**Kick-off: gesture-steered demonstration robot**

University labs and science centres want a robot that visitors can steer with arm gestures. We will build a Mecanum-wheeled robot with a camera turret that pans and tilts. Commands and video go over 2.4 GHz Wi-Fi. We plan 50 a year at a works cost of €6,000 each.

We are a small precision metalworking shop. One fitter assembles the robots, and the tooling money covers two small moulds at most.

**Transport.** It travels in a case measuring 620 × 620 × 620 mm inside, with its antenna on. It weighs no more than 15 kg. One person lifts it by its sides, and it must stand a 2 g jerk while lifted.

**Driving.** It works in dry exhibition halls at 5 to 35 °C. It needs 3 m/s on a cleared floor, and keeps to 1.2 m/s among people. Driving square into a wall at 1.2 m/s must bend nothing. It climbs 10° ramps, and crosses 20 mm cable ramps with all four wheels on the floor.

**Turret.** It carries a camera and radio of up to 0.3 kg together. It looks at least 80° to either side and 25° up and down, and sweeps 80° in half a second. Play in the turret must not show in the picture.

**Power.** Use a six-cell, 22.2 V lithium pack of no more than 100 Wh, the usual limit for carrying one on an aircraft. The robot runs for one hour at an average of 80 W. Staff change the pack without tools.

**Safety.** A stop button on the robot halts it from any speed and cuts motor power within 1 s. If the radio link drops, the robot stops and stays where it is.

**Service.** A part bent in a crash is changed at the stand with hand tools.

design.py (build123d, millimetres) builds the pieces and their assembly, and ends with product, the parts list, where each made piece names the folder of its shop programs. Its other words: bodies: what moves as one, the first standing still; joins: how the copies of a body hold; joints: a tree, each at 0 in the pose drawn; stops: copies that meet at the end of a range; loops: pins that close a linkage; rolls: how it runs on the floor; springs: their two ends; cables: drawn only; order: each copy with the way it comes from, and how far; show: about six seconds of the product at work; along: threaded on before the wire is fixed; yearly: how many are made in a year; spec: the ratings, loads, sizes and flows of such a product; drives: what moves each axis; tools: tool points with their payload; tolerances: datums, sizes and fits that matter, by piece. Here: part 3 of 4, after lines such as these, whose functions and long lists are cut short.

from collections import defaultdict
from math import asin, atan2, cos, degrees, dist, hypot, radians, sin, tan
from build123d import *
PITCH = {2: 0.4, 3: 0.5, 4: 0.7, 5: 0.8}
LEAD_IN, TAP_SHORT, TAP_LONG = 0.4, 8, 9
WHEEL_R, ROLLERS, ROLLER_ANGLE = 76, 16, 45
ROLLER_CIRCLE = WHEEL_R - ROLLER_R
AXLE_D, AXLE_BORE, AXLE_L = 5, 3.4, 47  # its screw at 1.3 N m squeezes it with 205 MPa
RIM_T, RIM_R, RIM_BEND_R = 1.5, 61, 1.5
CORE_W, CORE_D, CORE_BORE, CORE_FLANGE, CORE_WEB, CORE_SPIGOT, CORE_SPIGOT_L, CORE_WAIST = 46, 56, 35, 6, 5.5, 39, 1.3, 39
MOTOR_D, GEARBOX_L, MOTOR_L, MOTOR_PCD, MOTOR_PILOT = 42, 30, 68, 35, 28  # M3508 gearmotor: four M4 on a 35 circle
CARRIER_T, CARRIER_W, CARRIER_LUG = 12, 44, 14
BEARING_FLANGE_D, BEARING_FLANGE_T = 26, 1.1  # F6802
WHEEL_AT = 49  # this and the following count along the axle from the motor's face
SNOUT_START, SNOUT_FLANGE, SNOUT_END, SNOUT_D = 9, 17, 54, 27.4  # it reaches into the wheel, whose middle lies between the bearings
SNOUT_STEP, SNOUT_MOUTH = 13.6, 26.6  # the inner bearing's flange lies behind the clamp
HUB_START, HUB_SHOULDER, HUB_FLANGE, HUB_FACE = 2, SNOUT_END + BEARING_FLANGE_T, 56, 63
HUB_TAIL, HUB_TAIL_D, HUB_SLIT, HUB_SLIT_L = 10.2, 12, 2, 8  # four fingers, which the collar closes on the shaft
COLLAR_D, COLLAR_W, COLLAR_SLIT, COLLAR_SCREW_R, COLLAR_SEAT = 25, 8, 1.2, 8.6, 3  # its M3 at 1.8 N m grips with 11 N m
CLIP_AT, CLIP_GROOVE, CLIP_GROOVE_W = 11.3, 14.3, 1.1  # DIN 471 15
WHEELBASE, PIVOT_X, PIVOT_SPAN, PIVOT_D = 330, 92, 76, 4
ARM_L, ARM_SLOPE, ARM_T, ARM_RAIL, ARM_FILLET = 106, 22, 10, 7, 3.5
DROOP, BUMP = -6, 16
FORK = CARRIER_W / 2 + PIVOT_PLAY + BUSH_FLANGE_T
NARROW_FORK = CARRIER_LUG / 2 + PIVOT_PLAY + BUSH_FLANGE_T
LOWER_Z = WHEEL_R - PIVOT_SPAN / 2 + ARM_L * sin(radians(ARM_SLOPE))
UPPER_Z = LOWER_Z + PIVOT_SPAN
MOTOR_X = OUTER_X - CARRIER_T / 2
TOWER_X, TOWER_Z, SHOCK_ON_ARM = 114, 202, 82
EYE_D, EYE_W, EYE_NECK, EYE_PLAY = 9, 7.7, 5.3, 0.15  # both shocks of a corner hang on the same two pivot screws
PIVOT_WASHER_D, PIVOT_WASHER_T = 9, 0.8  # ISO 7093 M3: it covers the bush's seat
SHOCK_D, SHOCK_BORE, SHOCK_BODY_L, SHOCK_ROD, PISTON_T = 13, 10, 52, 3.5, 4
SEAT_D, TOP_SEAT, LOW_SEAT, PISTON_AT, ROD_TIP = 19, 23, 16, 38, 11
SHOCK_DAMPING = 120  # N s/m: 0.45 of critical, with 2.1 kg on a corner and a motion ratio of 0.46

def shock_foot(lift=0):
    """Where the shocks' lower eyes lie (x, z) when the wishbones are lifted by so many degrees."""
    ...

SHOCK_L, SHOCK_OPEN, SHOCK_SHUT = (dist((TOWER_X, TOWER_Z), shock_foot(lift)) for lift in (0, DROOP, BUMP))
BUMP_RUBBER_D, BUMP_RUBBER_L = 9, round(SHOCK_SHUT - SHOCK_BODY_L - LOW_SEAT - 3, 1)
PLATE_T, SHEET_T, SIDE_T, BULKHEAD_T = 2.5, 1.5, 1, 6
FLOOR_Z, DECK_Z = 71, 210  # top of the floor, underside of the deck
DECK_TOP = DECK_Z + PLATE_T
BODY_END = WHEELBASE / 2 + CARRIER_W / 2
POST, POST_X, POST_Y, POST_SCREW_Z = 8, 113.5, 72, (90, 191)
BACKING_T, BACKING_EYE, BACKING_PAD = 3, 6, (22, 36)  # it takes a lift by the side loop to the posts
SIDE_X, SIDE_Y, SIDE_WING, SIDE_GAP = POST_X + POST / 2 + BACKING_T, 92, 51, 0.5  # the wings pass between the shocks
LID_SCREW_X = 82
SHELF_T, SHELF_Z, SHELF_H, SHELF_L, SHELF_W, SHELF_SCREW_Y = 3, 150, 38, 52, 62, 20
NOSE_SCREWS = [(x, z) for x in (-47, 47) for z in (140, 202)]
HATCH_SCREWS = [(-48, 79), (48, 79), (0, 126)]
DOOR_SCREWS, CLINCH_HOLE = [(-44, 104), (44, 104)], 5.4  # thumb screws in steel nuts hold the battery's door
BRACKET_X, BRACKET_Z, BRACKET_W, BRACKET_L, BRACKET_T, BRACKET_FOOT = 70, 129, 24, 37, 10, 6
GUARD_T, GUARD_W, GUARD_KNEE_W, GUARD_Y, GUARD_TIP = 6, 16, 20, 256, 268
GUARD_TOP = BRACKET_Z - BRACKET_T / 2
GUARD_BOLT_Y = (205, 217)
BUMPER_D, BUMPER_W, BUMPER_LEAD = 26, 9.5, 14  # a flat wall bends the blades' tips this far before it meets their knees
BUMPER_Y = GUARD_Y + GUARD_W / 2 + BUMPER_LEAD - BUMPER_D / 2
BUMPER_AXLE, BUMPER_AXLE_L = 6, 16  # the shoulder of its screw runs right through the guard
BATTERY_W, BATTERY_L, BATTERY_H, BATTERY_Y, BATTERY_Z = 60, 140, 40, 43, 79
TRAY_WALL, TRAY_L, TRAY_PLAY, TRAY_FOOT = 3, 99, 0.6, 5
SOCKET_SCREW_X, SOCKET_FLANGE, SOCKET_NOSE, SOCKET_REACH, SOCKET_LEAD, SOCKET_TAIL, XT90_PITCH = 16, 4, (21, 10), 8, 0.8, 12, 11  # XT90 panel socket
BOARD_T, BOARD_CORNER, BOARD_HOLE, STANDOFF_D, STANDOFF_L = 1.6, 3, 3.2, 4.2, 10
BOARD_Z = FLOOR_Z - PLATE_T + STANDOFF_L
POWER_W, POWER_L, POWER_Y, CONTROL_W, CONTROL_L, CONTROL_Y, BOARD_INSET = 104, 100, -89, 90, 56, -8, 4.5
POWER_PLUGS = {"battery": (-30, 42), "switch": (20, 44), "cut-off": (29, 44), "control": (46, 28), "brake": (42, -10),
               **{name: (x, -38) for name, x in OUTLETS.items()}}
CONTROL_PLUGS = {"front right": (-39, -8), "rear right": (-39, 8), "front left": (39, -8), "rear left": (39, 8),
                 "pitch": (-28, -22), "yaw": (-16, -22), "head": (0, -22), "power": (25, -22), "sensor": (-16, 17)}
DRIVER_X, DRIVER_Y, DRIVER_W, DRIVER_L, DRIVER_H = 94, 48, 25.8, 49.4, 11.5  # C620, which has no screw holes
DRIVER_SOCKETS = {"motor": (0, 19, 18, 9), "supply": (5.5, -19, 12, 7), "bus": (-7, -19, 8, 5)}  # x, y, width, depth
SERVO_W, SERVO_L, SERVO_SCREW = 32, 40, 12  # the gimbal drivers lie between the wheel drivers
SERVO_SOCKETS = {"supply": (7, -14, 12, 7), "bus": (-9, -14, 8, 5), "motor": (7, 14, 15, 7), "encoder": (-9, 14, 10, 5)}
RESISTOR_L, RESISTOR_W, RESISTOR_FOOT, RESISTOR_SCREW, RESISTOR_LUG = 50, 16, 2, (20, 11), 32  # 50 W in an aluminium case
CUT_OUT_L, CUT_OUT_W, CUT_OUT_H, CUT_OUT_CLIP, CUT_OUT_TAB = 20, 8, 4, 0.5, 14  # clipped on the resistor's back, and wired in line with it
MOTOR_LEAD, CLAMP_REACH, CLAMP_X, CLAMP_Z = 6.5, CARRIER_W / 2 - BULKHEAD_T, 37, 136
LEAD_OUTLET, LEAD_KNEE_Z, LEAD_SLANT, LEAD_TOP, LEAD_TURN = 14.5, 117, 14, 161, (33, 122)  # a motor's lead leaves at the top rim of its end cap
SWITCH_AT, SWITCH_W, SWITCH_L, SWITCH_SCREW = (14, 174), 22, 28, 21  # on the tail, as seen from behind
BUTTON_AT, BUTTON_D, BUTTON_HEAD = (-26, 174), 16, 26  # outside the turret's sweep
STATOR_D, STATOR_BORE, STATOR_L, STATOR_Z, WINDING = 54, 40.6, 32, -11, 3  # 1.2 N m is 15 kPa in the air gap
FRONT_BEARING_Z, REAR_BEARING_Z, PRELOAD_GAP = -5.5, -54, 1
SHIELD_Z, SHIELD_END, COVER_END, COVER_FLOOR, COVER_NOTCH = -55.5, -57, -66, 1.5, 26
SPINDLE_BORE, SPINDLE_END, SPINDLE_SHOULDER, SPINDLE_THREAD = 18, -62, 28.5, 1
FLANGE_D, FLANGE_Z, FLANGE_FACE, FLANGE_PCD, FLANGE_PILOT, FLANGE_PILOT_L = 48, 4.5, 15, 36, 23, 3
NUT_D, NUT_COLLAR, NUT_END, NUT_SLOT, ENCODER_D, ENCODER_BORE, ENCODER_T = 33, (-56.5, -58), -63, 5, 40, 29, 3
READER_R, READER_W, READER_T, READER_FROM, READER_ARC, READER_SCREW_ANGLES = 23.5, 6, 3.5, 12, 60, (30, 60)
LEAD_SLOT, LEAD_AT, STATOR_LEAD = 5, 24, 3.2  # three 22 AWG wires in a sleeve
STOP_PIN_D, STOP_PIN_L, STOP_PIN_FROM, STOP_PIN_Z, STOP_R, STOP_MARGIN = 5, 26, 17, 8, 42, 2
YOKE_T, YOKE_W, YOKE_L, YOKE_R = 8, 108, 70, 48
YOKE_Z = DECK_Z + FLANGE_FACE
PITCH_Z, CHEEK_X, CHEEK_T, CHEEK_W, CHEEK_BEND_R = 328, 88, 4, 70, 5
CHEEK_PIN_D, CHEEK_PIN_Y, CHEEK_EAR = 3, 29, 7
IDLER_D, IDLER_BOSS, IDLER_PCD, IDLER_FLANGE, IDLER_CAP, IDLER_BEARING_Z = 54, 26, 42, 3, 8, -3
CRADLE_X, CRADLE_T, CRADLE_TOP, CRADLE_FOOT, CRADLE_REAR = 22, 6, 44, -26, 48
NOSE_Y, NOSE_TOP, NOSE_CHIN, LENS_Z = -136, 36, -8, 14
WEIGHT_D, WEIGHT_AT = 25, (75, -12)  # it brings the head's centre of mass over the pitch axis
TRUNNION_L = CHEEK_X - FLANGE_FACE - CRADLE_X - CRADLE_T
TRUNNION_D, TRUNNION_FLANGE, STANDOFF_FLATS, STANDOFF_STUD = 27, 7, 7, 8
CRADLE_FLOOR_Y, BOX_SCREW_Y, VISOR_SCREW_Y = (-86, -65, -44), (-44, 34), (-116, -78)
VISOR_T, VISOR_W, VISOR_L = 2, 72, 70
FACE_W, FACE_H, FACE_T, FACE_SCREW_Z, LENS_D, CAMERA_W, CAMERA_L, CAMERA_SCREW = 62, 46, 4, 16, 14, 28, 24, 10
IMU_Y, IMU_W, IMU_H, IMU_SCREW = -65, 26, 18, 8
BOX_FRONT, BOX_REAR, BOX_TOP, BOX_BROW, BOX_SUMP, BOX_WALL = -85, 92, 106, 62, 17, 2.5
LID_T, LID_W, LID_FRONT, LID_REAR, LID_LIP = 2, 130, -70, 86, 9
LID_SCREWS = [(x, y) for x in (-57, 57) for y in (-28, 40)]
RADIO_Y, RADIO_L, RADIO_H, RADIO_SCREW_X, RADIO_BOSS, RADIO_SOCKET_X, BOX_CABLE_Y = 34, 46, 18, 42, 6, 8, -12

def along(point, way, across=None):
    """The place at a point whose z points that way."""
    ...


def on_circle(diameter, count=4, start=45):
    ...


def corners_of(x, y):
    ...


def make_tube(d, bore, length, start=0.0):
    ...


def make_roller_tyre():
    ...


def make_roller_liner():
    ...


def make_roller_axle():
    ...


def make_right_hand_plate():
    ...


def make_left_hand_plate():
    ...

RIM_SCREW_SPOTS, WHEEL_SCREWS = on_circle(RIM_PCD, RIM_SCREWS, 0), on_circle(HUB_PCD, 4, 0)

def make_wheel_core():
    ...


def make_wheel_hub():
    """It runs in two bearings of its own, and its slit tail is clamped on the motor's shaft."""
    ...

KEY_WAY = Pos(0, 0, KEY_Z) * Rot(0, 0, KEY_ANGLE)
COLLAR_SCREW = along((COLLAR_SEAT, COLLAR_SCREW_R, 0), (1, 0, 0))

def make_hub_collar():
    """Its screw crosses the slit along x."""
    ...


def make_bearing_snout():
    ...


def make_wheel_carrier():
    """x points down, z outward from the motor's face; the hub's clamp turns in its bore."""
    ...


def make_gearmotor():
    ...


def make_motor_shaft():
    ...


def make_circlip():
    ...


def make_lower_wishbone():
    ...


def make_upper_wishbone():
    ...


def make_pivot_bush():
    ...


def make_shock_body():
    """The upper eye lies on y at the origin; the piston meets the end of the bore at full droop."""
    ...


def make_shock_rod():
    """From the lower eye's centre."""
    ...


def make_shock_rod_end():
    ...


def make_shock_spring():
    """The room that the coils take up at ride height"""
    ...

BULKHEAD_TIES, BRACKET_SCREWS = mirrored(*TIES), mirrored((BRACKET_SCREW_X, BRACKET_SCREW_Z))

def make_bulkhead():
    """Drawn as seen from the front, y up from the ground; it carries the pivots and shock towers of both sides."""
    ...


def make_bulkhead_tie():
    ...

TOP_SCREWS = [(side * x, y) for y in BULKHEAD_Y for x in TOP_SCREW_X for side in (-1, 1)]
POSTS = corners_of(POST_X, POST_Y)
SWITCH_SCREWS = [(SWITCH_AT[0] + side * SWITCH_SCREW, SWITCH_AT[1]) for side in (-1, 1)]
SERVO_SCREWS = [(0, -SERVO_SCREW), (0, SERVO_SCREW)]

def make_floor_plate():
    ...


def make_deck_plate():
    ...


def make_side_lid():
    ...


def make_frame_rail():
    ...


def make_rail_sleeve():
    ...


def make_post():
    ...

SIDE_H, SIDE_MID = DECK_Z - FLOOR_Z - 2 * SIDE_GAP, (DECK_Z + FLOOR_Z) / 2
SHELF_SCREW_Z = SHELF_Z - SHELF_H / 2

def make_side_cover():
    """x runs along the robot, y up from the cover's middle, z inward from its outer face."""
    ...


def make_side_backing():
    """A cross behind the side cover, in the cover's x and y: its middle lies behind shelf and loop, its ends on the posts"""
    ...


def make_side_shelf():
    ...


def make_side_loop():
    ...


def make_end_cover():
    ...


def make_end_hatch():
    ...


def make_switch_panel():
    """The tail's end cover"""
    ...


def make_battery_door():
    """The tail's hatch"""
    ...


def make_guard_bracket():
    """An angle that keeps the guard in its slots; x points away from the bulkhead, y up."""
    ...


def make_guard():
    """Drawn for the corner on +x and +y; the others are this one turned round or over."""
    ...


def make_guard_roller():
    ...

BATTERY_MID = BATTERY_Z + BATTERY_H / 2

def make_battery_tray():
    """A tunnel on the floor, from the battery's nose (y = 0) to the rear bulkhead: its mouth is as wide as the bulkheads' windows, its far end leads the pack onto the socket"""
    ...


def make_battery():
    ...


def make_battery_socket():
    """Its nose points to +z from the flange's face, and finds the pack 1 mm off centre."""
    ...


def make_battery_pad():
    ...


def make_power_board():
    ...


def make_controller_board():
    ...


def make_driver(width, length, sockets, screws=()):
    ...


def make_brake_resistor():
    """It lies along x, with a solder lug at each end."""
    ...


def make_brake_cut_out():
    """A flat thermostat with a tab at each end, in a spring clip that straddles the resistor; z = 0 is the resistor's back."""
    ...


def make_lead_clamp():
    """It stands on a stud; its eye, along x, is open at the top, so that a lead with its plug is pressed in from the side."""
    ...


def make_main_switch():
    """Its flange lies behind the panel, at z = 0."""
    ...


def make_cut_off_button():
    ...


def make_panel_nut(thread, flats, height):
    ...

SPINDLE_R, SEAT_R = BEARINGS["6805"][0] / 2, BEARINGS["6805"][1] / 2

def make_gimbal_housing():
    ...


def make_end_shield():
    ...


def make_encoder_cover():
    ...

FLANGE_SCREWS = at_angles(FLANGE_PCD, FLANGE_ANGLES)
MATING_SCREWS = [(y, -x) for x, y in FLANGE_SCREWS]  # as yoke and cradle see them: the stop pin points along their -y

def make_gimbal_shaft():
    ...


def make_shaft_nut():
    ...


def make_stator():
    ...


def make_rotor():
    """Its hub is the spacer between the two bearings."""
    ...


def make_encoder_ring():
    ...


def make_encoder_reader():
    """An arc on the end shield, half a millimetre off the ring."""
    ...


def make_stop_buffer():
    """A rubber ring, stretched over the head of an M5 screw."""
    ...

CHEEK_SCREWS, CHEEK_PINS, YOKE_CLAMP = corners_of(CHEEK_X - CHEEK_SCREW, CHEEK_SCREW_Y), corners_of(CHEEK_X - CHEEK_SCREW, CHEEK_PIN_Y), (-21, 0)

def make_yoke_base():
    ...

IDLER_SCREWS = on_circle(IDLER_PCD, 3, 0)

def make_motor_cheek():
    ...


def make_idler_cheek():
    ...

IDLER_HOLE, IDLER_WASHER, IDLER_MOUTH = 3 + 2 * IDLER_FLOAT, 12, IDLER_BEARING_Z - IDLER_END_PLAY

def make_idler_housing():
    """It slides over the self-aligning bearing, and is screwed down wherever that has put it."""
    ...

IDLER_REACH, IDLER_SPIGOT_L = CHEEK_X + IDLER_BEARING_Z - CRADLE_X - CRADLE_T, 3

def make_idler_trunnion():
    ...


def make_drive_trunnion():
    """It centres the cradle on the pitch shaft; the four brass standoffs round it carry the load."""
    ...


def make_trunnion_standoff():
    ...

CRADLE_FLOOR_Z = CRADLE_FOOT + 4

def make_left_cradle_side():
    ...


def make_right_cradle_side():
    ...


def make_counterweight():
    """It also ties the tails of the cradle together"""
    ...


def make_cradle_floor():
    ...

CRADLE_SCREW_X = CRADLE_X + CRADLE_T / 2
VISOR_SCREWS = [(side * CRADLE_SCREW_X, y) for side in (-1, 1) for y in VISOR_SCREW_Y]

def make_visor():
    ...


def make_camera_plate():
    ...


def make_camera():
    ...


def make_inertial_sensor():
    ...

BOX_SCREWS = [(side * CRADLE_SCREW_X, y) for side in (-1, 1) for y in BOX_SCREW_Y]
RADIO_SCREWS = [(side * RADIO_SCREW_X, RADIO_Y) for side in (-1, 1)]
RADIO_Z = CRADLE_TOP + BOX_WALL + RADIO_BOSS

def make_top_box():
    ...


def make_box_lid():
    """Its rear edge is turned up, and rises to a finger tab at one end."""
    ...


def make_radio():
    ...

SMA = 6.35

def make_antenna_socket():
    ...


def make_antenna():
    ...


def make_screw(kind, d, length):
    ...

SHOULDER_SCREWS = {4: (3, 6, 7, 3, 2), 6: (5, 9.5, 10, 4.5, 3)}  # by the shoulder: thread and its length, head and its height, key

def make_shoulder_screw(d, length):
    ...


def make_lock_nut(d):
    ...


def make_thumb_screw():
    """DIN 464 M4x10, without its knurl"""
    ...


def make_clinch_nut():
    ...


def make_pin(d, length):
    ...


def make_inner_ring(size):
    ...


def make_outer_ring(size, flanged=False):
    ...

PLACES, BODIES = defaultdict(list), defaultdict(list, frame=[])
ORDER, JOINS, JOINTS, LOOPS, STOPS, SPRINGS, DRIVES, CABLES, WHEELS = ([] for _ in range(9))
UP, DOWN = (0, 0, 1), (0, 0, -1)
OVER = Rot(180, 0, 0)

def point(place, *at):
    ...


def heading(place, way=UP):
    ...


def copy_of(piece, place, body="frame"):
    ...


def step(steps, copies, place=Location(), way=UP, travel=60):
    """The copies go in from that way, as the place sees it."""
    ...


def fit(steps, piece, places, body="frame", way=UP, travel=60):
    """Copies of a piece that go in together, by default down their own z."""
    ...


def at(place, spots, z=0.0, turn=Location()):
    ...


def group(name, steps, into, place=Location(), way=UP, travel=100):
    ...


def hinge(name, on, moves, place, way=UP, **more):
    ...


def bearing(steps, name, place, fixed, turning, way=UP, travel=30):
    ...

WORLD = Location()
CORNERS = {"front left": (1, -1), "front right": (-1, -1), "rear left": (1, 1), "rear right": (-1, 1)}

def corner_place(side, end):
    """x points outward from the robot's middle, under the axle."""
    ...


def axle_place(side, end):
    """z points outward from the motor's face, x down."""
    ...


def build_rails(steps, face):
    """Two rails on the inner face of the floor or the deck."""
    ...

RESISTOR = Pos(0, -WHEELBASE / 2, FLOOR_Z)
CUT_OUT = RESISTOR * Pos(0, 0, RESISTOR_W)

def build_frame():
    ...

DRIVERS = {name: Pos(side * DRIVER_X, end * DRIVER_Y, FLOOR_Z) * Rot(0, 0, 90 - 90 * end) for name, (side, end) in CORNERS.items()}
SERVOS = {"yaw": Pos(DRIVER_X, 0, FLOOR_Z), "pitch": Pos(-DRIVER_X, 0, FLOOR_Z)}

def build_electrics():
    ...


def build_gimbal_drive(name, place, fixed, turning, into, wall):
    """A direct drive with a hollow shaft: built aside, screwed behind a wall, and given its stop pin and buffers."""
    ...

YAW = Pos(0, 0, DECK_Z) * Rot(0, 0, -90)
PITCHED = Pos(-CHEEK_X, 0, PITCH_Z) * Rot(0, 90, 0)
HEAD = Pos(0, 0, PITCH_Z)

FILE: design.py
def build_deck():
    steps = []
    fit(steps, "Deck plate", Pos(0, 0, DECK_Z))
    build_rails(steps, Pos(0, 0, DECK_Z) * OVER)
    build_gimbal_drive("yaw", YAW, "frame", "yoke", steps, PLATE_T)
    group("deck", steps, ORDER)
    fit(ORDER, "Button screw M3x10", at(WORLD, TOP_SCREWS, DECK_TOP))
    for side in (1, -1):
        fit(ORDER, "Side lid", Pos(0, 0, DECK_TOP + SHEET_T * (side < 0)) * Rot(0, 90 - 90 * side, 0), way=(0, 0, side))
    fit(ORDER, "Button screw M3x12", at(WORLD, POSTS, DECK_TOP + SHEET_T))
    fit(ORDER, "Button screw M3x6", at(WORLD, corners_of(LID_SCREW_X, POST_Y), DECK_TOP + SHEET_T))


def build_wishbone(name, piece, place, outer_fork):
    steps = []
    arm = fit(steps, piece, place, name)
    for side in (-1, 1):
        seats = [place * along((x, side * fork, 0), (0, -side, 0)) for x, fork in ((0, FORK), (ARM_L, outer_fork))]
        JOINS.extend([bush, arm, "press"] for bush in fit(steps, "Pivot bush", seats, name, travel=7))
    return steps


def pivot(place, fork, body, toward):
    """A shoulder screw along y; its nut draws a washer onto the shoulder's end."""
    length = round(2 * (fork + ARM_RAIL))
    end = place * along((0, toward * length / 2, 0), (0, toward, 0))
    fit(ORDER, "Long pivot screw" if fork == FORK else "Short pivot screw", place * along((0, -toward * length / 2, 0), (0, -toward, 0)), body, travel=length + 10)
    fit(ORDER, "Pivot washer", end, body, travel=15)
    fit(ORDER, "Lock nut M3", end * Pos(0, 0, PIVOT_WASHER_T), body, travel=15)


def build_corner(name, side, end):
    corner, axle = corner_place(side, end), axle_place(side, end)
    upper, lower, carrier, wheel = (f"{name} {link}" for link in ("upper arm", "lower arm", "carrier", "wheel"))
    arms = {arm: corner * Pos(PIVOT_X, 0, z) * Rot(0, ARM_SLOPE, 0) for arm, z in ((lower, LOWER_Z), (upper, UPPER_Z))}
    for arm, piece, fork in ((lower, "Lower wishbone", FORK), (upper, "Upper wishbone", NARROW_FORK)):
        group(arm, build_wishbone(arm, piece, arms[arm], fork), ORDER, arms[arm], (1, 0, 0), 40)
        pivot(arms[arm], FORK, "frame", side * end)

    steps, spindle = [], []
    snout = fit(spindle, "Bearing snout", axle, carrier)
    bearings = [bearing(spindle, "Hub bearing", place, carrier, wheel) for place in (axle * Pos(0, 0, SNOUT_STEP + 5 - BEARING_FLANGE_T) * OVER, axle * Pos(0, 0, HUB_SHOULDER - 5))]
    hub = fit(spindle, "Wheel hub", axle, wheel, travel=70)
    for outer_ring, inner_ring in bearings:  # the load turns round the inner rings, so these are the tight ones
        JOINS.extend([[outer_ring, snout, "glue"], [inner_ring, hub, "press"]])
    JOINS.append([fit(spindle, "Hub circlip", axle * Pos(0, 0, CLIP_AT + CLIP_GROOVE_W - 1), wheel, DOWN), hub, "snap"])
    collar = fit(spindle, "Hub collar", axle * KEY_WAY, wheel, DOWN, 15)
    fit(spindle, "Collar screw, thread lock", axle * KEY_WAY * COLLAR_SCREW, wheel, travel=20)  # tightened through the carrier's key hole, after the motor's screws
    gearmotor = [copy_of("Gearmotor", axle, carrier), copy_of("Motor shaft", axle, wheel)]
    JOINS.extend([[collar, hub, "clamp"], [hub, gearmotor[1], "clamp"]])
    step(steps, gearmotor, axle)
    fit(steps, "Wheel carrier", axle, carrier)
    group(f"{name} spindle", spindle, steps, axle, travel=40)
    fit(steps, "Motor screw, thread lock", at(axle, on_circle(MOTOR_PCD), SNOUT_FLANGE), carrier, travel=80)
    group(carrier, steps, ORDER, axle)
    pivot(arms[lower] * Pos(ARM_L, 0, 0), FORK, carrier, side * end)
    pivot(arms[upper] * Pos(ARM_L, 0, 0), NARROW_FORK, carrier, side * end)

    lift = (0, -1, 0)
    # The two springs hold the body's weight at 0; off the ground the wheel droops, and a hard landing squeezes the rubbers 3 degrees past BUMP
    hinge(f"{name} suspension", "frame", upper, arms[upper], lift, range=[DROOP, BUMP], holds_by="load", lifted=True)
    hinge(f"{name} lower pivot", "frame", lower, arms[lower], lift, range=[DROOP, BUMP])
    hinge(f"{name} knuckle", upper, carrier, arms[upper] * Pos(ARM_L, 0, 0), lift, range=[-BUMP, -DROOP])
    LOOPS.append({"between": [lower, carrier], "at": point(arms[lower], ARM_L, 0, 0), "axis": heading(corner, lift)})
    JOINTS.append({"name": wheel, "type": "hinge", "on": carrier, "moves": wheel, "at": point(axle, 0, 0, WHEEL_AT), "axis": [1, 0, 0]})
    DRIVES.append({"joint": wheel, "by": gearmotor, "rated": 3, "peak": 4.5, "speed": 2610, "brake": False})  # 435 rpm at 22.2 V

    foot = shock_foot()
    for number, face in enumerate((-1, 1), 1):
        body, rod = f"{name} shock {number}", f"{name} shock rod {number}"
        top = corner * Pos(TOWER_X, face * ((CARRIER_W + EYE_W) / 2 + EYE_PLAY), TOWER_Z) * Rot(0, -degrees(atan2(foot[0] - TOWER_X, TOWER_Z - foot[1])), 0)
        eye = top * Pos(0, 0, -SHOCK_L)
        steps, damper = [], [copy_of("Shock body", top, body), copy_of("Shock rod", eye, rod)]
        step(steps, damper)
        rubber = fit(steps, "Bump rubber", eye * Pos(0, 0, LOW_SEAT + 3), rod, DOWN, 30)
        JOINS.append([rubber, damper[1], "press"])
        spring = fit(steps, "Shock spring", eye * Pos(0, 0, LOW_SEAT), rod, DOWN, 70)
        fit(steps, "Shock rod end", eye, rod, DOWN, 20)
        group(body, steps, ORDER, top, (0, face, 0), 25)
        hinge(body, "frame", body, top, lift, range=[-5, 14])
        JOINTS.append({"name": rod, "type": "slide", "on": body, "moves": rod, "at": point(eye), "axis": heading(top),
                       "range": [round(SHOCK_L - SHOCK_OPEN, 3), round(SHOCK_L - SHOCK_SHUT, 3)]})
        LOOPS.append({"between": [rod, upper], "at": point(eye), "axis": heading(corner, lift)})
        SPRINGS.append({"copy": spring, "from": [rod, point(eye, 0, 0, LOW_SEAT)], "to": [body, point(top, 0, 0, -TOP_SEAT)]})
    for (x, z), holder in (((TOWER_X, TOWER_Z), "frame"), (foot, upper)):
        pivot(corner * Pos(x, 0, z), FORK, holder, -side * end)
    STOPS.extend({"joint": f"{name} suspension", "at": angle, "between": pair} for angle, pair in ((DROOP, damper), (BUMP, [rubber, damper[0]])))


def build_wheel(name, side, end):
    """The top rollers of all four wheels point toward the robot's middle."""
    hand, wheel, steps, tyres = -side * end, f"{name} wheel", [], []
    middle = axle_place(side, end) * Pos(0, 0, WHEEL_AT)
    fit(steps, "Wheel core", middle * Pos(0, 0, -CORE_W / 2), wheel)
    for face in (middle, middle * OVER):
        fit(steps, "Right hand plate" if hand > 0 else "Left hand plate", face * Pos(0, 0, CORE_W / 2), wheel, travel=15)
        fit(steps, "Button screw M4x8", at(face, RIM_SCREW_SPOTS, CORE_W / 2 + RIM_T), wheel, travel=15)
    for k in range(ROLLERS):
        roller, parts = f"{name} roller {k + 1}", []
        place = middle * Rot(0, 0, k * 360 / ROLLERS) * Pos(ROLLER_CIRCLE, 0, 0) * Rot(-hand * ROLLER_ANGLE, 0, 0)
        liner, tyre = copy_of("Roller liner", place, roller), copy_of("Roller tyre", place, roller)
        step(parts, [liner], place)
        step(parts, [tyre], place)
        fit(parts, "Roller axle", place, wheel, travel=AXLE_L + 5)
        group(roller, parts, steps, place, (1, 0, 0), 30)
        fit(steps, "Roller screw", place * OVER * Pos(0, 0, AXLE_L / 2 + RIM_T), wheel)
        fit(steps, "Lock nut M3", place * Pos(0, 0, AXLE_L / 2 + RIM_T), wheel, travel=15)
        JOINS.append([tyre, liner, "overmould"])
        hinge(roller, wheel, roller, place)
        tyres.append(tyre)
    group(wheel, steps, ORDER, middle, travel=60)
    fit(ORDER, "Wheel screw, thread lock", at(middle, WHEEL_SCREWS, HUB_FACE - WHEEL_AT + CORE_WEB), wheel)
    WHEELS.append([wheel, *tyres])

def build_guard(name, side, end):
    spots = lambda *corners: [(side * x, end * y) for x, y in corners]
    bracket = along((side * BRACKET_X, end * BODY_END, BRACKET_Z), (end, 0, 0), (0, end, 0))
    fit(ORDER, "Guard bracket", bracket, way=(1, 0, 0))
    fit(ORDER, "Cap screw M4x12", [bracket * along((BRACKET_FOOT, z, x), (1, 0, 0)) for x, z in BRACKET_SCREWS])
    fit(ORDER, "Guard", along((0, 0, GUARD_TOP - GUARD_T / 2), (0, 0, side * end), (side, 0, 0)), way=(0, 1, 0), travel=100)
    *bolts, tip = spots(*[(BRACKET_X, y) for y in GUARD_BOLT_Y], (GUARD_TIP, BUMPER_Y))
    fit(ORDER, "Cap screw M4x22", at(WORLD, bolts, GUARD_TOP + BRACKET_T))
    fit(ORDER, "Lock nut M4", at(WORLD, bolts, GUARD_TOP - GUARD_T, OVER), travel=20)
    under = Pos(*tip, GUARD_TOP - GUARD_T) * OVER
    fit(ORDER, "Guard roller", under * Pos(0, 0, (BUMPER_AXLE_L - GUARD_T - BUMPER_W) / 2), f"{name} guard roller", travel=20)
    fit(ORDER, "Guard roller screw", under * Pos(0, 0, BUMPER_AXLE_L - GUARD_T), travel=30)
    fit(ORDER, "Washer M5", Pos(*tip, GUARD_TOP), travel=15)
    fit(ORDER, "Lock nut M5", Pos(*tip, GUARD_TOP + 1), travel=15)
    hinge(f"{name} guard roller", "frame", f"{name} guard roller", under)


def build_covers():
    for side in (-1, 1):
        steps, outside = [], along((side * (SIDE_X + SIDE_T), 0, SHELF_SCREW_Z), (side, 0, 0), DOWN)
        cover = along((side * (SIDE_X + SIDE_T), 0, SIDE_MID), (-side, 0, 0), (0, -side, 0))
        fit(steps, "Side cover", cover)
        fit(steps, "Side backing", cover * Pos(0, 0, SIDE_T))
        fit(steps, "Side shelf", outside * Rot(0, 0, 180))
        fit(steps, "Side loop", outside * Pos(0, 0, SHELF_T))
        fit(steps, "Button screw M3x16", at(outside, [(0, -SHELF_SCREW_Y), (0, SHELF_SCREW_Y)], 2 * SHELF_T))
        fit(steps, "Lock nut M3", at(outside, [(0, -SHELF_SCREW_Y), (0, SHELF_SCREW_Y)], -SIDE_T - BACKING_T, OVER))
        name = ("left" if side > 0 else "right") + " side cover"  # boards, plugs and fuses are reached with it off
        ORDER.extend([{"group": name, "steps": steps}, {"put": ["@" + name], "path": [[side * 45, 0, 0], [0, 0, 150]]}])
        fit(ORDER, "Button screw M3x10", at(cover, [(end * POST_Y, z - SIDE_MID) for end in (-1, 1) for z in POST_SCREW_Z], 0, OVER))


NOSE, TAIL = (along((0, end * BODY_END, 0), (0, end, 0), (-end, 0, 0)) for end in (-1, 1))
SWITCH, BUTTON = TAIL * Pos(*SWITCH_AT, 0) * Rot(0, 0, 90), TAIL * Pos(*BUTTON_AT, SHEET_T)


def build_ends():
    fit(ORDER, "End cover", NOSE)
    fit(ORDER, "End hatch", NOSE)
    fit(ORDER, "Button screw M3x8", at(NOSE, NOSE_SCREWS + HATCH_SCREWS, SHEET_T))
    steps = []
    fit(steps, "Switch panel", TAIL)
    fit(steps, "Main switch", SWITCH, way=DOWN)
    fit(steps, "Button screw M3x8", at(TAIL, SWITCH_SCREWS, SHEET_T))
    fit(steps, "Cut-off button", BUTTON)
    fit(steps, "Button nut", BUTTON * Pos(0, 0, -SHEET_T) * OVER)
    group("switch panel", steps, ORDER, TAIL)
    fit(ORDER, "Button screw M3x8", at(TAIL, NOSE_SCREWS, SHEET_T))
    fit(ORDER, "Battery", Pos(0, BATTERY_Y, BATTERY_MID), way=(0, 1, 0), travel=BATTERY_L + 20)
    steps = []
    door = fit(steps, "Battery door", TAIL)
    JOINS.append([fit(steps, "Battery pad", TAIL * Pos(0, BATTERY_MID, 0) * OVER), door, "glue"])  # self-adhesive
    group("battery door", steps, ORDER, TAIL)
    fit(ORDER, "Thumb screw", at(TAIL, DOOR_SCREWS, SHEET_T))


def build_cheek(steps, piece, place, side):
    """Two pins in the yoke's base square it up."""
    own = lambda spots: [(x, y) for x, y in spots if x * side > 0]
    pins = fit(steps, "Cheek pin", at(WORLD, own(CHEEK_PINS), YOKE_Z), "yoke", travel=15)
    cheek = fit(steps, piece, place, "yoke", (-1, 0, 0), 20)
    JOINS.extend([pin, holder, "press"] for pin in pins for holder in ("Yoke base-1", cheek))
    fit(steps, "Cap screw M4x12", at(WORLD, own(CHEEK_SCREWS), YOKE_Z + YOKE_T + CHEEK_T), "yoke")


HEAD_CLAMP_X = CRADLE_X + CRADLE_T - IDLER_SPIGOT_L - CLAMP_REACH
IDLER = Rot(0, 0, 180) * PITCHED
RIGHT_SIDE, LEFT_SIDE = (HEAD * along((side * CRADLE_SCREW_X, 0, 0), (1, 0, 0), (0, 1, 0)) for side in (-1, 1))


def build_yoke():
    """Both cheeks are pressed on while the base lies on the anvil, so that no force of the press passes the yaw bearings."""
    bench, steps, flange = [], [], PITCHED * Pos(0, 0, FLANGE_FACE)
    fit(bench, "Yoke base", Pos(0, 0, YOKE_Z), "yoke")
    fit(bench, "Lead clamp", Pos(*YOKE_CLAMP, YOKE_Z + YOKE_T), "yoke", travel=15)
    build_cheek(bench, "Motor cheek", PITCHED, -1)
    build_gimbal_drive("pitch", PITCHED, "yoke", "head", bench, CHEEK_T)
    fit(bench, "Trunnion standoff", at(flange, FLANGE_SCREWS), "head", travel=15)
    cradle = fit(steps, "Right cradle side", RIGHT_SIDE, "head")
    JOINS.append([fit(steps, "Drive trunnion", flange, "head", DOWN), cradle, "glue"])
    group("drive side", steps, bench, flange, travel=60)
    fit(bench, "Cap screw M4x12", at(flange, FLANGE_SCREWS, TRUNNION_L + CRADLE_T), "head")
    build_cheek(bench, "Idler cheek", IDLER, 1)  # last, for it stands in the driver's way to the pitch drive's screws
    group("pitch stage", bench, ORDER)
    fit(ORDER, "Cap screw M4x16", at(WORLD, MATING_SCREWS, YOKE_Z + YOKE_T), "yoke")


def build_head():
    steps, trunnion, cap = [], LEFT_SIDE * Pos(0, 0, CRADLE_T / 2), IDLER * OVER
    stub = fit(steps, "Idler trunnion", trunnion, "head")
    JOINS.append([bearing(steps, "Idler bearing", cap * Pos(0, 0, IDLER_BEARING_Z), "yoke", "head")[1], stub, "press"])
    fit(steps, "Left cradle side", LEFT_SIDE, "head", DOWN)
    fit(steps, "Cap screw M4x12", at(trunnion, MATING_SCREWS, -CRADLE_T, OVER), "head")
    fit(steps, "Lead clamp", HEAD * along((HEAD_CLAMP_X + CLAMP_REACH, 0, 0), (-1, 0, 0), UP), "head", travel=15)
    ORDER.extend([{"group": "idler side", "steps": steps}, {"put": ["@idler side"], "path": [[-14, 0, 0], [0, 0, 100]]}])
    steps, floor = [], HEAD * Pos(0, 0, CRADLE_FLOOR_Z)
    fit(steps, "Cradle floor", floor, "head")
    fit(steps, "Inertial sensor", floor * Pos(0, IMU_Y, -CRADLE_T / 2), "head", DOWN)
    fit(steps, "Button screw M3x10", at(floor, [(0, IMU_Y - IMU_SCREW), (0, IMU_Y + IMU_SCREW)], CRADLE_T / 2), "head")
    group("cradle floor", steps, ORDER)
    for side in (-1, 1):
        fit(ORDER, "Button screw M3x12", [floor * along((side * (CRADLE_X + CRADLE_T), y, 0), (side, 0, 0)) for y in CRADLE_FLOOR_Y], "head")
    weight = HEAD * along((0, *WEIGHT_AT), (1, 0, 0), UP)
    fit(ORDER, "Counterweight", weight, "head", (1, 0, 0))
    for face in (weight, weight * OVER):
        fit(ORDER, "Cap screw M4x12", face * Pos(0, 0, CRADLE_X + CRADLE_T), "head", travel=20)
    fit(ORDER, "Idler housing", cap, "yoke", travel=20)
    fit(ORDER, "Wide washer M3", at(cap, IDLER_SCREWS, IDLER_FLANGE), "yoke", travel=15)
    fit(ORDER, "Button screw M3x8", at(cap, IDLER_SCREWS, IDLER_FLANGE + 1), "yoke")

    steps, face = [], HEAD * along((0, NOSE_Y, LENS_Z), (0, -1, 0), (1, 0, 0))
    fit(steps, "Camera plate", face, "head")
    fit(steps, "Camera", face, "head", DOWN)
    fit(steps, "Cap screw M2x8", at(face, corners_of(CAMERA_SCREW, CAMERA_SCREW), FACE_T), "head")
    group("camera", steps, ORDER, face)
    fit(ORDER, "Button screw M3x10", at(face, corners_of(CRADLE_SCREW_X, FACE_SCREW_Z), FACE_T), "head")
    fit(ORDER, "Visor", HEAD * Pos(0, 0, NOSE_TOP), "head")
    fit(ORDER, "Button screw M3x8", at(HEAD, VISOR_SCREWS, NOSE_TOP + VISOR_T), "head")
    steps = []
    box = fit(steps, "Top box", HEAD, "head")
    for insert in fit(steps, "Insert M3", at(HEAD, LID_SCREWS, BOX_TOP) + at(HEAD, RADIO_SCREWS, RADIO_Z), "head"):
        JOINS.append([insert, box, "press"])  # knurled, and melted in with a hot tip
    group("top box", steps, ORDER)
    fit(ORDER, "Button screw M3x10", at(HEAD, BOX_SCREWS, CRADLE_TOP + BOX_WALL), "head", travel=80)
    fit(ORDER, "Radio", HEAD * Pos(0, RADIO_Y, RADIO_Z), "head", travel=70)
    fit(ORDER, "Button screw M3x6", at(HEAD, RADIO_SCREWS, RADIO_Z + 1.5), "head", travel=70)
    steps, lid = [], HEAD * Pos(0, 0, BOX_TOP)
    fit(steps, "Box lid", lid, "head")
    fit(steps, "Antenna socket", lid, "head", DOWN)
    fit(steps, "Antenna nut", lid * Pos(0, 0, LID_T), "head")
    group("lid", steps, ORDER)
    fit(ORDER, "Cap screw M3x8", at(lid, LID_SCREWS, LID_T), "head")
    fit(ORDER, "Antenna", lid * Pos(0, 0, LID_T + 2), "head")


build_frame()
for corner_name, signs in CORNERS.items():
    build_corner(corner_name, *signs)
build_electrics()
build_deck()
for corner_name, signs in CORNERS.items():
    build_wheel(corner_name, *signs)
    build_guard(corner_name, *signs)
build_yoke()
build_head()
build_covers()
build_ends()


# Battery, 22.2 V (25.2 full), 10 AWG: XT90 socket - power board: MIDI fuse 60 A - relay 80 A - motor rail.
#   The drives take 4 x 10 + 2 x 3 = 46 A rated, and 4 x 15 + 2 x 7.5 = 75 A at peak, for seconds.
# Motor rail: six XT30 plugs, each behind a plug-in blade fuse: 15 A and twin 16 AWG to each wheel driver, 10 A and twin 18 AWG to each gimbal driver.
#   Above 26.6 V a chopper on the power board, off unless driven, switches the 2.2 ohm brake resistor across it (320 W; a stop from full speed gives up to 90 J).
#   That branch has a 10 A fuse and a thermal cut-out on the resistor, and a watchdog drops the relay after 200 J.
# Logic, 22.2 V, behind a 3 A fuse of its own: main switch - 5 V converter, the relay's coil, and stop button - RUN.
#   RUN feeds the precharge (10 ohm, switched by the controller); a comparator lets the relay close only on a charged rail.
#   Stop button: the controller sees RUN fall, brakes the wheels (0.6 s from full speed) and drops the relay; 0.8 s after the button a timer
#   cuts the coil's other lead, whatever the controller does. It stays open until the operator resets; a rail that stays up shows a welded contact.
#   Speed: the controller holds it to 1.2 m/s, a walking pace at which two guards should just take a flat wall, but one alone can't, until the operator releases full speed for a clear floor.
#   Lost link: the controller brakes and holds the wheels, and the turret stays powered.
# 5 V, 2 A: converter - controller board - head cable - radio - camera; and controller board - sensor cable - inertial sensor, on a serial port of its own.
# 3.3 V, 0.2 A: regulator on the controller board - microcontroller and CAN transceiver.
# Each wheel motor: one sleeved lead to its driver, with three phases and the rotor encoder. Each gimbal drive: the stator's lead and the encoder
#   reader's lead to its driver on the floor. All six drivers hang on the controller's CAN bus. There are no holding brakes or fans.
#   A cable of several cores is drawn as one, and without its plugs
def cable(d, finish, *corners, hangs_from=None):
    """A cable along straight runs between corners (body, point), bent round each at 3.2 diameters; it may hang free from (body, point, way) to the first."""
    spots = [Vector(*spot) for _, spot in corners]
    ways = [(b - a).normalized() for a, b in zip(spots, spots[1:])]
    entry = lambda k, spot, way: [corners[k][0], [round(v, 2) for v in spot], [round(v, 4) for v in way]]
    through = [*[hangs_from] * bool(hangs_from), entry(0, spots[0], ways[0])]
    for k, (into, out) in enumerate(zip(ways, ways[1:]), 1):
        setback = 3.2 * d * tan(radians(into.get_angle(out)) / 2)
        through += [entry(k, spots[k] - into * setback, into), entry(k, spots[k] + out * setback, out)]
    CABLES.append({"d": d, "finish": finish, "through": through + [entry(-1, spots[-1], ways[-1])]})


def on(body, *spots):
    return [(body, spot) for spot in spots]


def plug(board, name, height, shift=(0, 0)):
    """From a plug on a board straight up."""
    (x, y), middle = (POWER_PLUGS[name], POWER_Y) if board == "power" else (CONTROL_PLUGS[name], CONTROL_Y)
    return on("frame", *[(x + shift[0], middle + y + shift[1], z) for z in (BOARD_Z + BOARD_T, height)])


def into_driver(name, socket, height):
    """From that height straight down into a driver's socket."""
    place, sockets = (DRIVERS[name], DRIVER_SOCKETS) if name in DRIVERS else (SERVOS[name], SERVO_SOCKETS)
    x, y, z = point(place, *sockets[socket][:2], DRIVER_H)
    return on("frame", (x, y, height), (x, y, z))


RED, DARK, SIGNAL = "red silicone", "black rubber", "grey plastic"


def wire_supply():
    tail = BATTERY_Y - TRAY_WALL - SOCKET_TAIL
    for pole, finish in ((-XT90_PITCH / 2, DARK), (XT90_PITCH / 2, RED)):
        cable(5.5, finish, *on("frame", (pole, tail, BATTERY_MID), (pole, 18, BATTERY_MID), (pole - 14, -8, 124)), *plug("power", "battery", 124, (pole, 0))[::-1])
    for pole in (-1, 1):
        x, y, z = point(SWITCH, 0, 8 * pole, -32)
        lane = 44 + 1.5 * pole
        cable(2, RED, *on("frame", (x, y, z), (x, 120, z), (lane, 70, z), (lane, -25, z)), *plug("power", "switch", z - 4 * pole, (pole, 0))[::-1])
    x, y, z = point(BUTTON, 0, 0, -28)
    cable(2.5, SIGNAL, *on("frame", (x, y, z), (x, 120, z), (50, 70, z), (50, -28, z)), *plug("power", "cut-off", z)[::-1])
    lugs = [point(RESISTOR, side * RESISTOR_LUG, 0, RESISTOR_W / 2 + 0.5) for side in (1, -1)]
    tabs = [point(CUT_OUT, side * CUT_OUT_TAB, 0, CUT_OUT_H / 2 + 0.4) for side in (1, -1)]
    for pole, lane, height, (x, y, z) in ((1, [(28, -116), (28, -154)], 110, lugs[0]), (-1, [(CUT_OUT_TAB, -116)], 104, tabs[0])):
        cable(2.5, RED, *plug("power", "brake", height, (0, 2.5 * pole)), *on("frame", *[(*spot, height) for spot in lane], (x, y, height), (x, y, z)))
    cable(2.5, RED, *on("frame", tabs[1], (*lugs[1][:2], tabs[1][2]), lugs[1]))
    cable(3, SIGNAL, *plug("power", "control", 102), *plug("control", "power", 102)[::-1])
    for name, (side, end) in CORNERS.items():
        cable(5, RED, *plug("power", name, 121 + 3.5 * end), *into_driver(name, "supply", 121 + 3.5 * end))
        cable(2, SIGNAL, *plug("control", name, 98), *on("frame", (side * 80, end * 19, 98)), *into_driver(name, "bus", 98))
    for name, detour in (("yaw", [(0, -20, 104)]), ("pitch", [])):
        cable(3, RED, *plug("power", name, 130), *into_driver(name, "supply", 130))
        cable(2, SIGNAL, *plug("control", name, 104), *on("frame", *detour), *into_driver(name, "bus", 104))


def wire_wheels():
    """Each lead hangs in one bend of 106 mm from the motor, under the guard's tang, up to its clamp, and goes in through the bulkhead's upper window."""
    for name, (side, end) in CORNERS.items():
        axle, outlet = end * WHEELBASE / 2, WHEEL_R + LEAD_OUTLET
        rise = [(side * x, axle, z) for x, z in ((CLAMP_X + LEAD_SLANT, LEAD_KNEE_Z - LEAD_SLANT), (CLAMP_X, LEAD_KNEE_Z), (CLAMP_X, LEAD_TOP))]
        cable(MOTOR_LEAD, DARK, *on("frame", *rise, (side * LEAD_TURN[0], end * LEAD_TURN[1], LEAD_TOP)),
              *into_driver(name, "motor", LEAD_TOP), hangs_from=[f"{name} carrier", [round(side * (MOTOR_X - MOTOR_L), 2), axle, outlet], [-side, 0, 0]])


def wire_turret():
    winding, reader = (LEAD_AT, 0, STATOR_Z - STATOR_L - WINDING), (*on_circle(2 * READER_R + READER_W, 1, 18)[0], SHIELD_END - READER_T / 2)
    x, y, z = point(YAW, *winding)
    cable(STATOR_LEAD, RED, *on("frame", (x, y, z), (x, y, 141)), *into_driver("yaw", "motor", 141))
    x, y, z = point(YAW, *reader)
    cable(2.5, SIGNAL, *on("frame", (x, y, z), (x, -36, z), (40, -36, z)), *into_driver("yaw", "encoder", z))

    # The pitch drive's leads hang under it, pass the cheek and the clamp on the yoke, and twist in the yaw shaft's bore.
    clamp, window, loop, turn = YOKE_Z + YOKE_T + CLAMP_REACH, 254.5, 280, point(PITCHED, LEAD_AT, 0, -60)
    for d, finish, socket, lane, start in ((STATOR_LEAD, DARK, "motor", -1.45, [point(PITCHED, *winding), turn]), (2.5, DARK, "encoder", 1.6, [point(PITCHED, *reader)])):
        (x, y, _), low = start[-1], 135 + lane * 2
        cable(d, finish, *on("yoke", *start, (x, y, loop), (-114, y, loop), (-92, lane, window), (-52, lane, window), (-30, lane, clamp), (-3.5, lane, clamp)),
              *on("frame", (-3.5, lane, low)), *into_driver("pitch", socket, low))

    # The head's cables rise through the same bore to a clamp on the pitch axis, where tilting only bends them.
    head = lambda *spots: on("head", *[(x, y, PITCH_Z + z) for x, y, z in spots])
    rise = lambda name, lane, low: [*plug("control", name, low), *on("frame", (3.5, lane, low)), *on("yoke", (3.5, lane, clamp)), *head((HEAD_CLAMP_X, lane, -15))]
    level = RADIO_Z + RADIO_H / 2
    to_radio = lambda x: [(x, BOX_CABLE_Y + 4, level), (x, RADIO_Y - RADIO_L / 2, level)]
    cable(3, DARK, *rise("head", -1.6, 134), *head((HEAD_CLAMP_X, -1.6, 10), (RADIO_SOCKET_X, BOX_CABLE_Y + 4, 32), *to_radio(RADIO_SOCKET_X)))
    sensor = CRADLE_FLOOR_Z - CRADLE_T / 2 - IMU_H / 2
    cable(2.5, SIGNAL, *rise("sensor", 1.6, 127), *head((HEAD_CLAMP_X, 1.6, 14), (0, -2, 22), (0, -30, 22), (0, -30, sensor), (0, IMU_Y + IMU_W / 2, sensor)))
    cable(3, DARK, *head((0, NOSE_Y + CAMERA_L, LENS_Z), (0, -80, LENS_Z), (-RADIO_SOCKET_X, -50, LENS_Z), (-RADIO_SOCKET_X, BOX_CABLE_Y + 4, LENS_Z), *to_radio(-RADIO_SOCKET_X)))
    cable(2, DARK, *head((0, 0, BOX_TOP - 10), (0, 0, 84), (2 * RADIO_SOCKET_X, RADIO_Y, 84), (2 * RADIO_SOCKET_X, RADIO_Y, RADIO_Z + RADIO_H)))


wire_supply()
wire_wheels()
wire_turret()

if __name__ == "__main__":
    def copies(piece, shape):
        return [place * shape for place in PLACES[piece]]

    assembly = Compound(children=[
        *copies("Floor plate", make_floor_plate()),  # Floor plate
        *copies("Deck plate", make_deck_plate()),  # Deck plate
        *copies("Bulkhead", make_bulkhead()),  # Bulkhead
        *copies("Bulkhead tie", make_bulkhead_tie()),  # Bulkhead tie
        *copies("Frame rail", make_frame_rail()),  # Frame rail
        *copies("Rail sleeve", make_rail_sleeve()),  # Rail sleeve
        *copies("Post", make_post()),  # Post
        *copies("Side lid", make_side_lid()),  # Side lid
        *copies("Side cover", make_side_cover()),  # Side cover
        *copies("Side backing", make_side_backing()),  # Side backing
        *copies("Side shelf", make_side_shelf()),  # Side shelf
        *copies("Side loop", make_side_loop()),  # Side loop
        *copies("End cover", make_end_cover()),  # End cover
        *copies("End hatch", make_end_hatch()),  # End hatch
        *copies("Switch panel", make_switch_panel()),  # Switch panel
        *copies("Battery door", make_battery_door()),  # Battery door
        *copies("Guard bracket", make_guard_bracket()),  # Guard bracket
        *copies("Guard", make_guard()),  # Guard
        *copies("Guard roller", make_guard_roller()),  # Guard roller
        *copies("Battery tray", make_battery_tray()),  # Battery tray
        *copies("Battery pad", make_battery_pad()),  # Battery pad
        *copies("Power board", make_power_board()),  # Power board
        *copies("Controller board", make_controller_board()),  # Controller board
        *copies("Lower wishbone", make_lower_wishbone()),  # Lower wishbone
        *copies("Upper wishbone", make_upper_wishbone()),  # Upper wishbone
        *copies("Wheel carrier", make_wheel_carrier()),  # Wheel carrier
        *copies("Bearing snout", make_bearing_snout()),  # Bearing snout
        *copies("Wheel hub", make_wheel_hub()),  # Wheel hub
        *copies("Shock spring", make_shock_spring()),  # Shock spring
        *copies("Wheel core", make_wheel_core()),  # Wheel core
        *copies("Right hand plate", make_right_hand_plate()),  # Right hand plate
        *copies("Left hand plate", make_left_hand_plate()),  # Left hand plate
        *copies("Roller liner", make_roller_liner()),  # Roller liner
        *copies("Roller tyre", make_roller_tyre()),  # Roller tyre
        *copies("Roller axle", make_roller_axle()),  # Roller axle
        *copies("Gimbal housing", make_gimbal_housing()),  # Gimbal housing
        *copies("End shield", make_end_shield()),  # End shield
        *copies("Encoder cover", make_encoder_cover()),  # Encoder cover
        *copies("Gimbal shaft", make_gimbal_shaft()),  # Gimbal shaft
        *copies("Shaft nut", make_shaft_nut()),  # Shaft nut
        *copies("Yoke base", make_yoke_base()),  # Yoke base
        *copies("Motor cheek", make_motor_cheek()),  # Motor cheek
        *copies("Idler cheek", make_idler_cheek()),  # Idler cheek
        *copies("Idler housing", make_idler_housing()),  # Idler housing
        *copies("Idler trunnion", make_idler_trunnion()),  # Idler trunnion
        *copies("Drive trunnion", make_drive_trunnion()),  # Drive trunnion
        *copies("Left cradle side", make_left_cradle_side()),  # Left cradle side
        *copies("Right cradle side", make_right_cradle_side()),  # Right cradle side
        *copies("Counterweight", make_counterweight()),  # Counterweight
        *copies("Cradle floor", make_cradle_floor()),  # Cradle floor
        *copies("Visor", make_visor()),  # Visor
        *copies("Camera plate", make_camera_plate()),  # Camera plate
        *copies("Top box", make_top_box()),  # Top box
        *copies("Box lid", make_box_lid()),  # Box lid
        *copies("Gearmotor", make_gearmotor()),  # Gearmotor
        *copies("Motor shaft", make_motor_shaft()),  # Motor shaft
        *copies("Hub bearing outer ring", make_outer_ring("6802", flanged=True)),  # Hub bearing outer ring
        *copies("Hub bearing inner ring", make_inner_ring("6802")),  # Hub bearing inner ring
        *copies("Hub circlip", make_circlip()),  # Hub circlip
        *copies("Hub collar", make_hub_collar()),  # Hub collar
        *copies("Pivot bush", make_pivot_bush()),  # Pivot bush
        *copies("Shock body", make_shock_body()),  # Shock body
        *copies("Shock rod", make_shock_rod()),  # Shock rod
        *copies("Shock rod end", make_shock_rod_end()),  # Shock rod end
        *copies("Bump rubber", make_tube(BUMP_RUBBER_D, SHOCK_ROD - 0.2, BUMP_RUBBER_L)),  # Bump rubber
        *copies("Cheek pin", make_tube(CHEEK_PIN_D + 0.04, 1.8, YOKE_T + CHEEK_T)),  # Cheek pin
        *copies("Trunnion standoff", make_trunnion_standoff()),  # Trunnion standoff
        *copies("Wheel driver", make_driver(DRIVER_W, DRIVER_L, DRIVER_SOCKETS)),  # Wheel driver
        *copies("Brake resistor", make_brake_resistor()),  # Brake resistor
        *copies("Brake cut-out", make_brake_cut_out()),  # Brake cut-out
        *copies("Lead clamp", make_lead_clamp()),  # Lead clamp
        *copies("Battery", make_battery()),  # Battery
        *copies("Battery socket", make_battery_socket()),  # Battery socket
        *copies("Main switch", make_main_switch()),  # Main switch
        *copies("Cut-off button", make_cut_off_button()),  # Cut-off button
        *copies("Button nut", make_panel_nut(BUTTON_D, 19, 3)),  # Button nut
        *copies("Gimbal stator", make_stator()),  # Gimbal stator
        *copies("Gimbal rotor", make_rotor()),  # Gimbal rotor
        *copies("Gimbal bearing outer ring", make_outer_ring("6805")),  # Gimbal bearing outer ring
        *copies("Gimbal bearing inner ring", make_inner_ring("6805")),  # Gimbal bearing inner ring
        *copies("Preload spring", make_tube(36.5, 32, PRELOAD_GAP)),  # Preload spring
        *copies("Encoder ring", make_encoder_ring()),  # Encoder ring
        *copies("Encoder reader", make_encoder_reader()),  # Encoder reader
        *copies("Gimbal driver", make_driver(SERVO_W, SERVO_L, SERVO_SOCKETS, SERVO_SCREWS)),  # Gimbal driver
        *copies("Stop pin", make_pin(STOP_PIN_D, STOP_PIN_L)),  # Stop pin
        *copies("Stop buffer", make_stop_buffer()),  # Stop buffer
        *copies("Idler bearing outer ring", make_outer_ring("108")),  # Idler bearing outer ring
        *copies("Idler bearing inner ring", make_inner_ring("108")),  # Idler bearing inner ring
        *copies("Camera", make_camera()),  # Camera
        *copies("Inertial sensor", make_inertial_sensor()),  # Inertial sensor
        *copies("Radio", make_radio()),  # Radio
        *copies("Antenna socket", make_antenna_socket()),  # Antenna socket
        *copies("Antenna nut", make_panel_nut(SMA, 8, 2)),  # Antenna nut
        *copies("Antenna", make_antenna()),  # Antenna
        *copies("Long pivot screw", make_shoulder_screw(PIVOT_D, 60)),  # Long pivot screw
        *copies("Short pivot screw", make_shoulder_screw(PIVOT_D, 30)),  # Short pivot screw
        *copies("Pivot washer", make_tube(PIVOT_WASHER_D, 3.2, PIVOT_WASHER_T)),  # Pivot washer
        *copies("Guard roller screw", make_shoulder_screw(BUMPER_AXLE, BUMPER_AXLE_L)),  # Guard roller screw
        *copies("Collar screw, thread lock", make_screw("cap", 3, 10)),  # Collar screw, thread lock
        *copies("Roller screw", make_screw("cap", 3, 55)),  # Roller screw
        *copies("Wheel screw, thread lock", make_screw("cap", 4, 12)),  # Wheel screw, thread lock
        *copies("Motor screw, thread lock", make_screw("cap", 4, 25)),  # Motor screw, thread lock
        *copies("Thumb screw", make_thumb_screw()),  # Thumb screw
        *copies("Door nut", make_clinch_nut()),  # Door nut
        *copies("Board standoff", make_tube(STANDOFF_D, 3, 10)),  # Board standoff
        *copies("Insert M3", make_tube(4, 3, 5, -5)),  # Insert M3
        *copies("Lock nut M3", make_lock_nut(3)),  # Lock nut M3
        *copies("Lock nut M4", make_lock_nut(4)),  # Lock nut M4
        *copies("Lock nut M5", make_lock_nut(5)),  # Lock nut M5
        *copies("Washer M5", make_tube(10, 5.3, 1)),  # Washer M5
        *copies("Wide washer M3", make_tube(IDLER_WASHER, 3.2, 1)),  # Wide washer M3
        *copies("Button screw M3x6", make_screw("button", 3, 6)),  # Button screw M3x6
        *copies("Button screw M3x8", make_screw("button", 3, 8)),  # Button screw M3x8
        *copies("Button screw M3x10", make_screw("button", 3, 10)),  # Button screw M3x10
        *copies("Button screw M3x12", make_screw("button", 3, 12)),  # Button screw M3x12
        *copies("Button screw M3x16", make_screw("button", 3, 16)),  # Button screw M3x16
        *copies("Button screw M3x25", make_screw("button", 3, 25)),  # Button screw M3x25
        *copies("Button screw M4x8", make_screw("button", 4, 8)),  # Button screw M4x8
        *copies("Button screw M4x25", make_screw("button", 4, 25)),  # Button screw M4x25
        *copies("Cap screw M2x8", make_screw("cap", 2, 8)),  # Cap screw M2x8
        *copies("Cap screw M3x8", make_screw("cap", 3, 8)),  # Cap screw M3x8
        *copies("Cap screw M4x12", make_screw("cap", 4, 12)),  # Cap screw M4x12
        *copies("Cap screw M4x16", make_screw("cap", 4, 16)),  # Cap screw M4x16
        *copies("Cap screw M4x22", make_screw("cap", 4, 22)),  # Cap screw M4x22
        *copies("Cap screw M5x12", make_screw("cap", 5, 12)),  # Cap screw M5x12
    ])


def made(name, material, finish, **more):
    return name, {"folder": name.lower().replace(" ", "_"), "material": material, "finish": finish, **more}


def bought(name, sold_as, finish=None, material=None, grams=None, **more):
    given = {"finish": finish, "material": material, "grams": grams}
    return name, {"bought": sold_as, **{key: value for key, value in given.items() if value}, **more}


def threads(d, spots, start, end, male=False, pitch=None):
    return [{"male": male, "d": d, "pitch": pitch or PITCH[d], "from": [x, y, start], "to": [x, y, end]} for x, y in spots]

def shoulder_screw(name, d, length):
    size, thread, *_ = SHOULDER_SCREWS[d]
    return bought(name, f"shoulder screw {d} x {length}, M{size}, class 12.9", "steel", "steel", threads=threads(size, AXIS, -length, -length - thread, True))


ALLOY, SHEET_ALLOY, HARD_ALLOY = "aluminium 6061-T6", "aluminium 5052-H32", "aluminium 7075-T6"
BLACK, GREY, BRIGHT, AXIS = "#1d1d1f anodised aluminium", "#55565a anodised aluminium", "aluminium", [(0, 0)]
GEARMOTOR = "brushless gear motor M3508 with encoder, 24 V 10 A, 19:1, 3 N m at 470 rpm"
TORQUE_MOTOR = f"frameless brushless torque motor {STATOR_D} x {STATOR_L}, 24 V 3 A, 1.2 N m, with lead and plug"
SHOCK = f"oil-filled shock absorber, 100 mm between eyes, 20 mm stroke, {SHOCK_DAMPING} N s/m"
IDLER_BEARING = "self-aligning ball bearing 108, 8 x 22 x 7"

product = {
    "name": "Gesture-steered Mecanum wheel robot with a two-axis camera turret",
    "yearly": 50,
    "pieces": dict([
        made("Floor plate", ALLOY, BLACK),
        made("Deck plate", ALLOY, BLACK),
        made("Bulkhead", ALLOY, BLACK),
        made("Bulkhead tie", ALLOY, BRIGHT),
        made("Frame rail", "aluminium 6063-T6", BLACK),
        made("Rail sleeve", "aluminium 6063-T6", BRIGHT),
        made("Post", ALLOY, BLACK),
        made("Side lid", SHEET_ALLOY, GREY),
        made("Side cover", SHEET_ALLOY, BLACK),
        made("Side backing", ALLOY, BLACK),
        made("Side shelf", SHEET_ALLOY, GREY),
        made("Side loop", SHEET_ALLOY, BLACK),
        made("End cover", SHEET_ALLOY, BLACK),
        made("End hatch", SHEET_ALLOY, BLACK),
        made("Switch panel", SHEET_ALLOY, BLACK),
        made("Battery door", SHEET_ALLOY, BLACK),
        made("Guard bracket", ALLOY, BLACK),
        made("Guard", HARD_ALLOY, BLACK),
        made("Guard roller", "acetal (POM)", "white plastic"),
        made("Battery tray", "PA12", "black plastic"),
        made("Battery pad", "foam", "black foam"),
        made("Power board", "FR4", "green"),
        made("Controller board", "FR4", "green"),
        made("Lower wishbone", ALLOY, BLACK),
        made("Upper wishbone", ALLOY, BLACK),
        made("Wheel carrier", ALLOY, BLACK),
        made("Bearing snout", ALLOY, BLACK),
        made("Wheel hub", HARD_ALLOY, BRIGHT),
        made("Shock spring", "spring steel", "blackened steel"),
        made("Wheel core", ALLOY, BLACK),
        made("Right hand plate", "structural steel S355", "blackened steel"),
        made("Left hand plate", "structural steel S355", "blackened steel"),
        made("Roller liner", "PA6", "black plastic"),
        made("Roller tyre", "rubber NR", "black rubber"),
        made("Roller axle", "brass C260", "brass"),
        made("Gimbal housing", ALLOY, BLACK),
        made("End shield", ALLOY, BLACK),
        made("Encoder cover", ALLOY, GREY),
        made("Gimbal shaft", HARD_ALLOY, BRIGHT, threads=threads(2 * SPINDLE_R, AXIS, SPINDLE_END, REAR_BEARING_Z, True, SPINDLE_THREAD)),
        made("Shaft nut", "brass C360", "brass", threads=threads(2 * SPINDLE_R, AXIS, NUT_END, REAR_BEARING_Z, False, SPINDLE_THREAD)),
        made("Yoke base", ALLOY, BRIGHT),
        made("Motor cheek", SHEET_ALLOY, BLACK),
        made("Idler cheek", SHEET_ALLOY, BLACK),
        made("Idler housing", ALLOY, BRIGHT),
        made("Idler trunnion", ALLOY, BLACK),
        made("Drive trunnion", ALLOY, BLACK),
        made("Left cradle side", ALLOY, BLACK),
        made("Right cradle side", ALLOY, BLACK),
        made("Counterweight", "free-cutting steel 11SMnPb30", "blackened steel"),
        made("Cradle floor", ALLOY, BLACK),
        made("Visor", SHEET_ALLOY, BLACK),
        made("Camera plate", ALLOY, BRIGHT),
        made("Top box", "PA12", "black plastic"),
        made("Box lid", SHEET_ALLOY, GREY),
        bought("Gearmotor", GEARMOTOR, "#6e6462 anodised aluminium", "steel", 340, threads=threads(4, on_circle(MOTOR_PCD), 0, -10)),
        bought("Motor shaft", GEARMOTOR, "steel", "steel", 25),
        bought("Hub bearing outer ring", "flanged ball bearing F6802ZZ, 15 x 24 x 5", "steel", "steel", 5),
        bought("Hub bearing inner ring", "flanged ball bearing F6802ZZ, 15 x 24 x 5", "steel", "steel", 3),
        bought("Hub circlip", "circlip DIN 471 15", "blackened steel", "spring steel", flexible=True),
        bought("Hub collar", f"slit clamp collar {HUB_TAIL_D} x {COLLAR_D} x {COLLAR_W}, for an M3 screw", "aluminium", "aluminium",
               threads=[{"male": False, "d": 3, "pitch": PITCH[3], "from": [-COLLAR_SLIT / 2, COLLAR_SCREW_R, 0], "to": [-9, COLLAR_SCREW_R, 0]}]),
        bought("Pivot bush", "flanged polymer plain bush 4 x 5.5 x 6", "dark grey plastic", "PA6-GF30"),
        bought("Shock body", SHOCK, "#77787c anodised aluminium", "aluminium", 17),
        bought("Shock rod", SHOCK, "steel", "steel", 5, threads=threads(3, AXIS, LOW_SEAT + 3, ROD_TIP, True)),
        bought("Shock rod end", "rod end M3 with 4 mm eye and spring seat", "#3a2430 anodised aluminium", "aluminium", 4, threads=threads(3, AXIS, LOW_SEAT + 3, ROD_TIP - 2)),
        bought("Bump rubber", "shock absorber bump rubber", "black rubber", "rubber"),
        bought("Cheek pin", "spring pin ISO 8752 3 x 12", "blackened steel", "spring steel"),  # drawn without its slot
        bought("Trunnion standoff", f"hexagon standoff M4 x {TRUNNION_L}, male and female", "brass", "brass",
               threads=threads(4, AXIS, 0, -STANDOFF_STUD, True) + threads(4, AXIS, TRUNNION_L, TRUNNION_L - TAP_LONG)),
        bought("Wheel driver", "brushless motor driver C620, 24 V 20 A, CAN", "black plastic", "aluminium", 35),
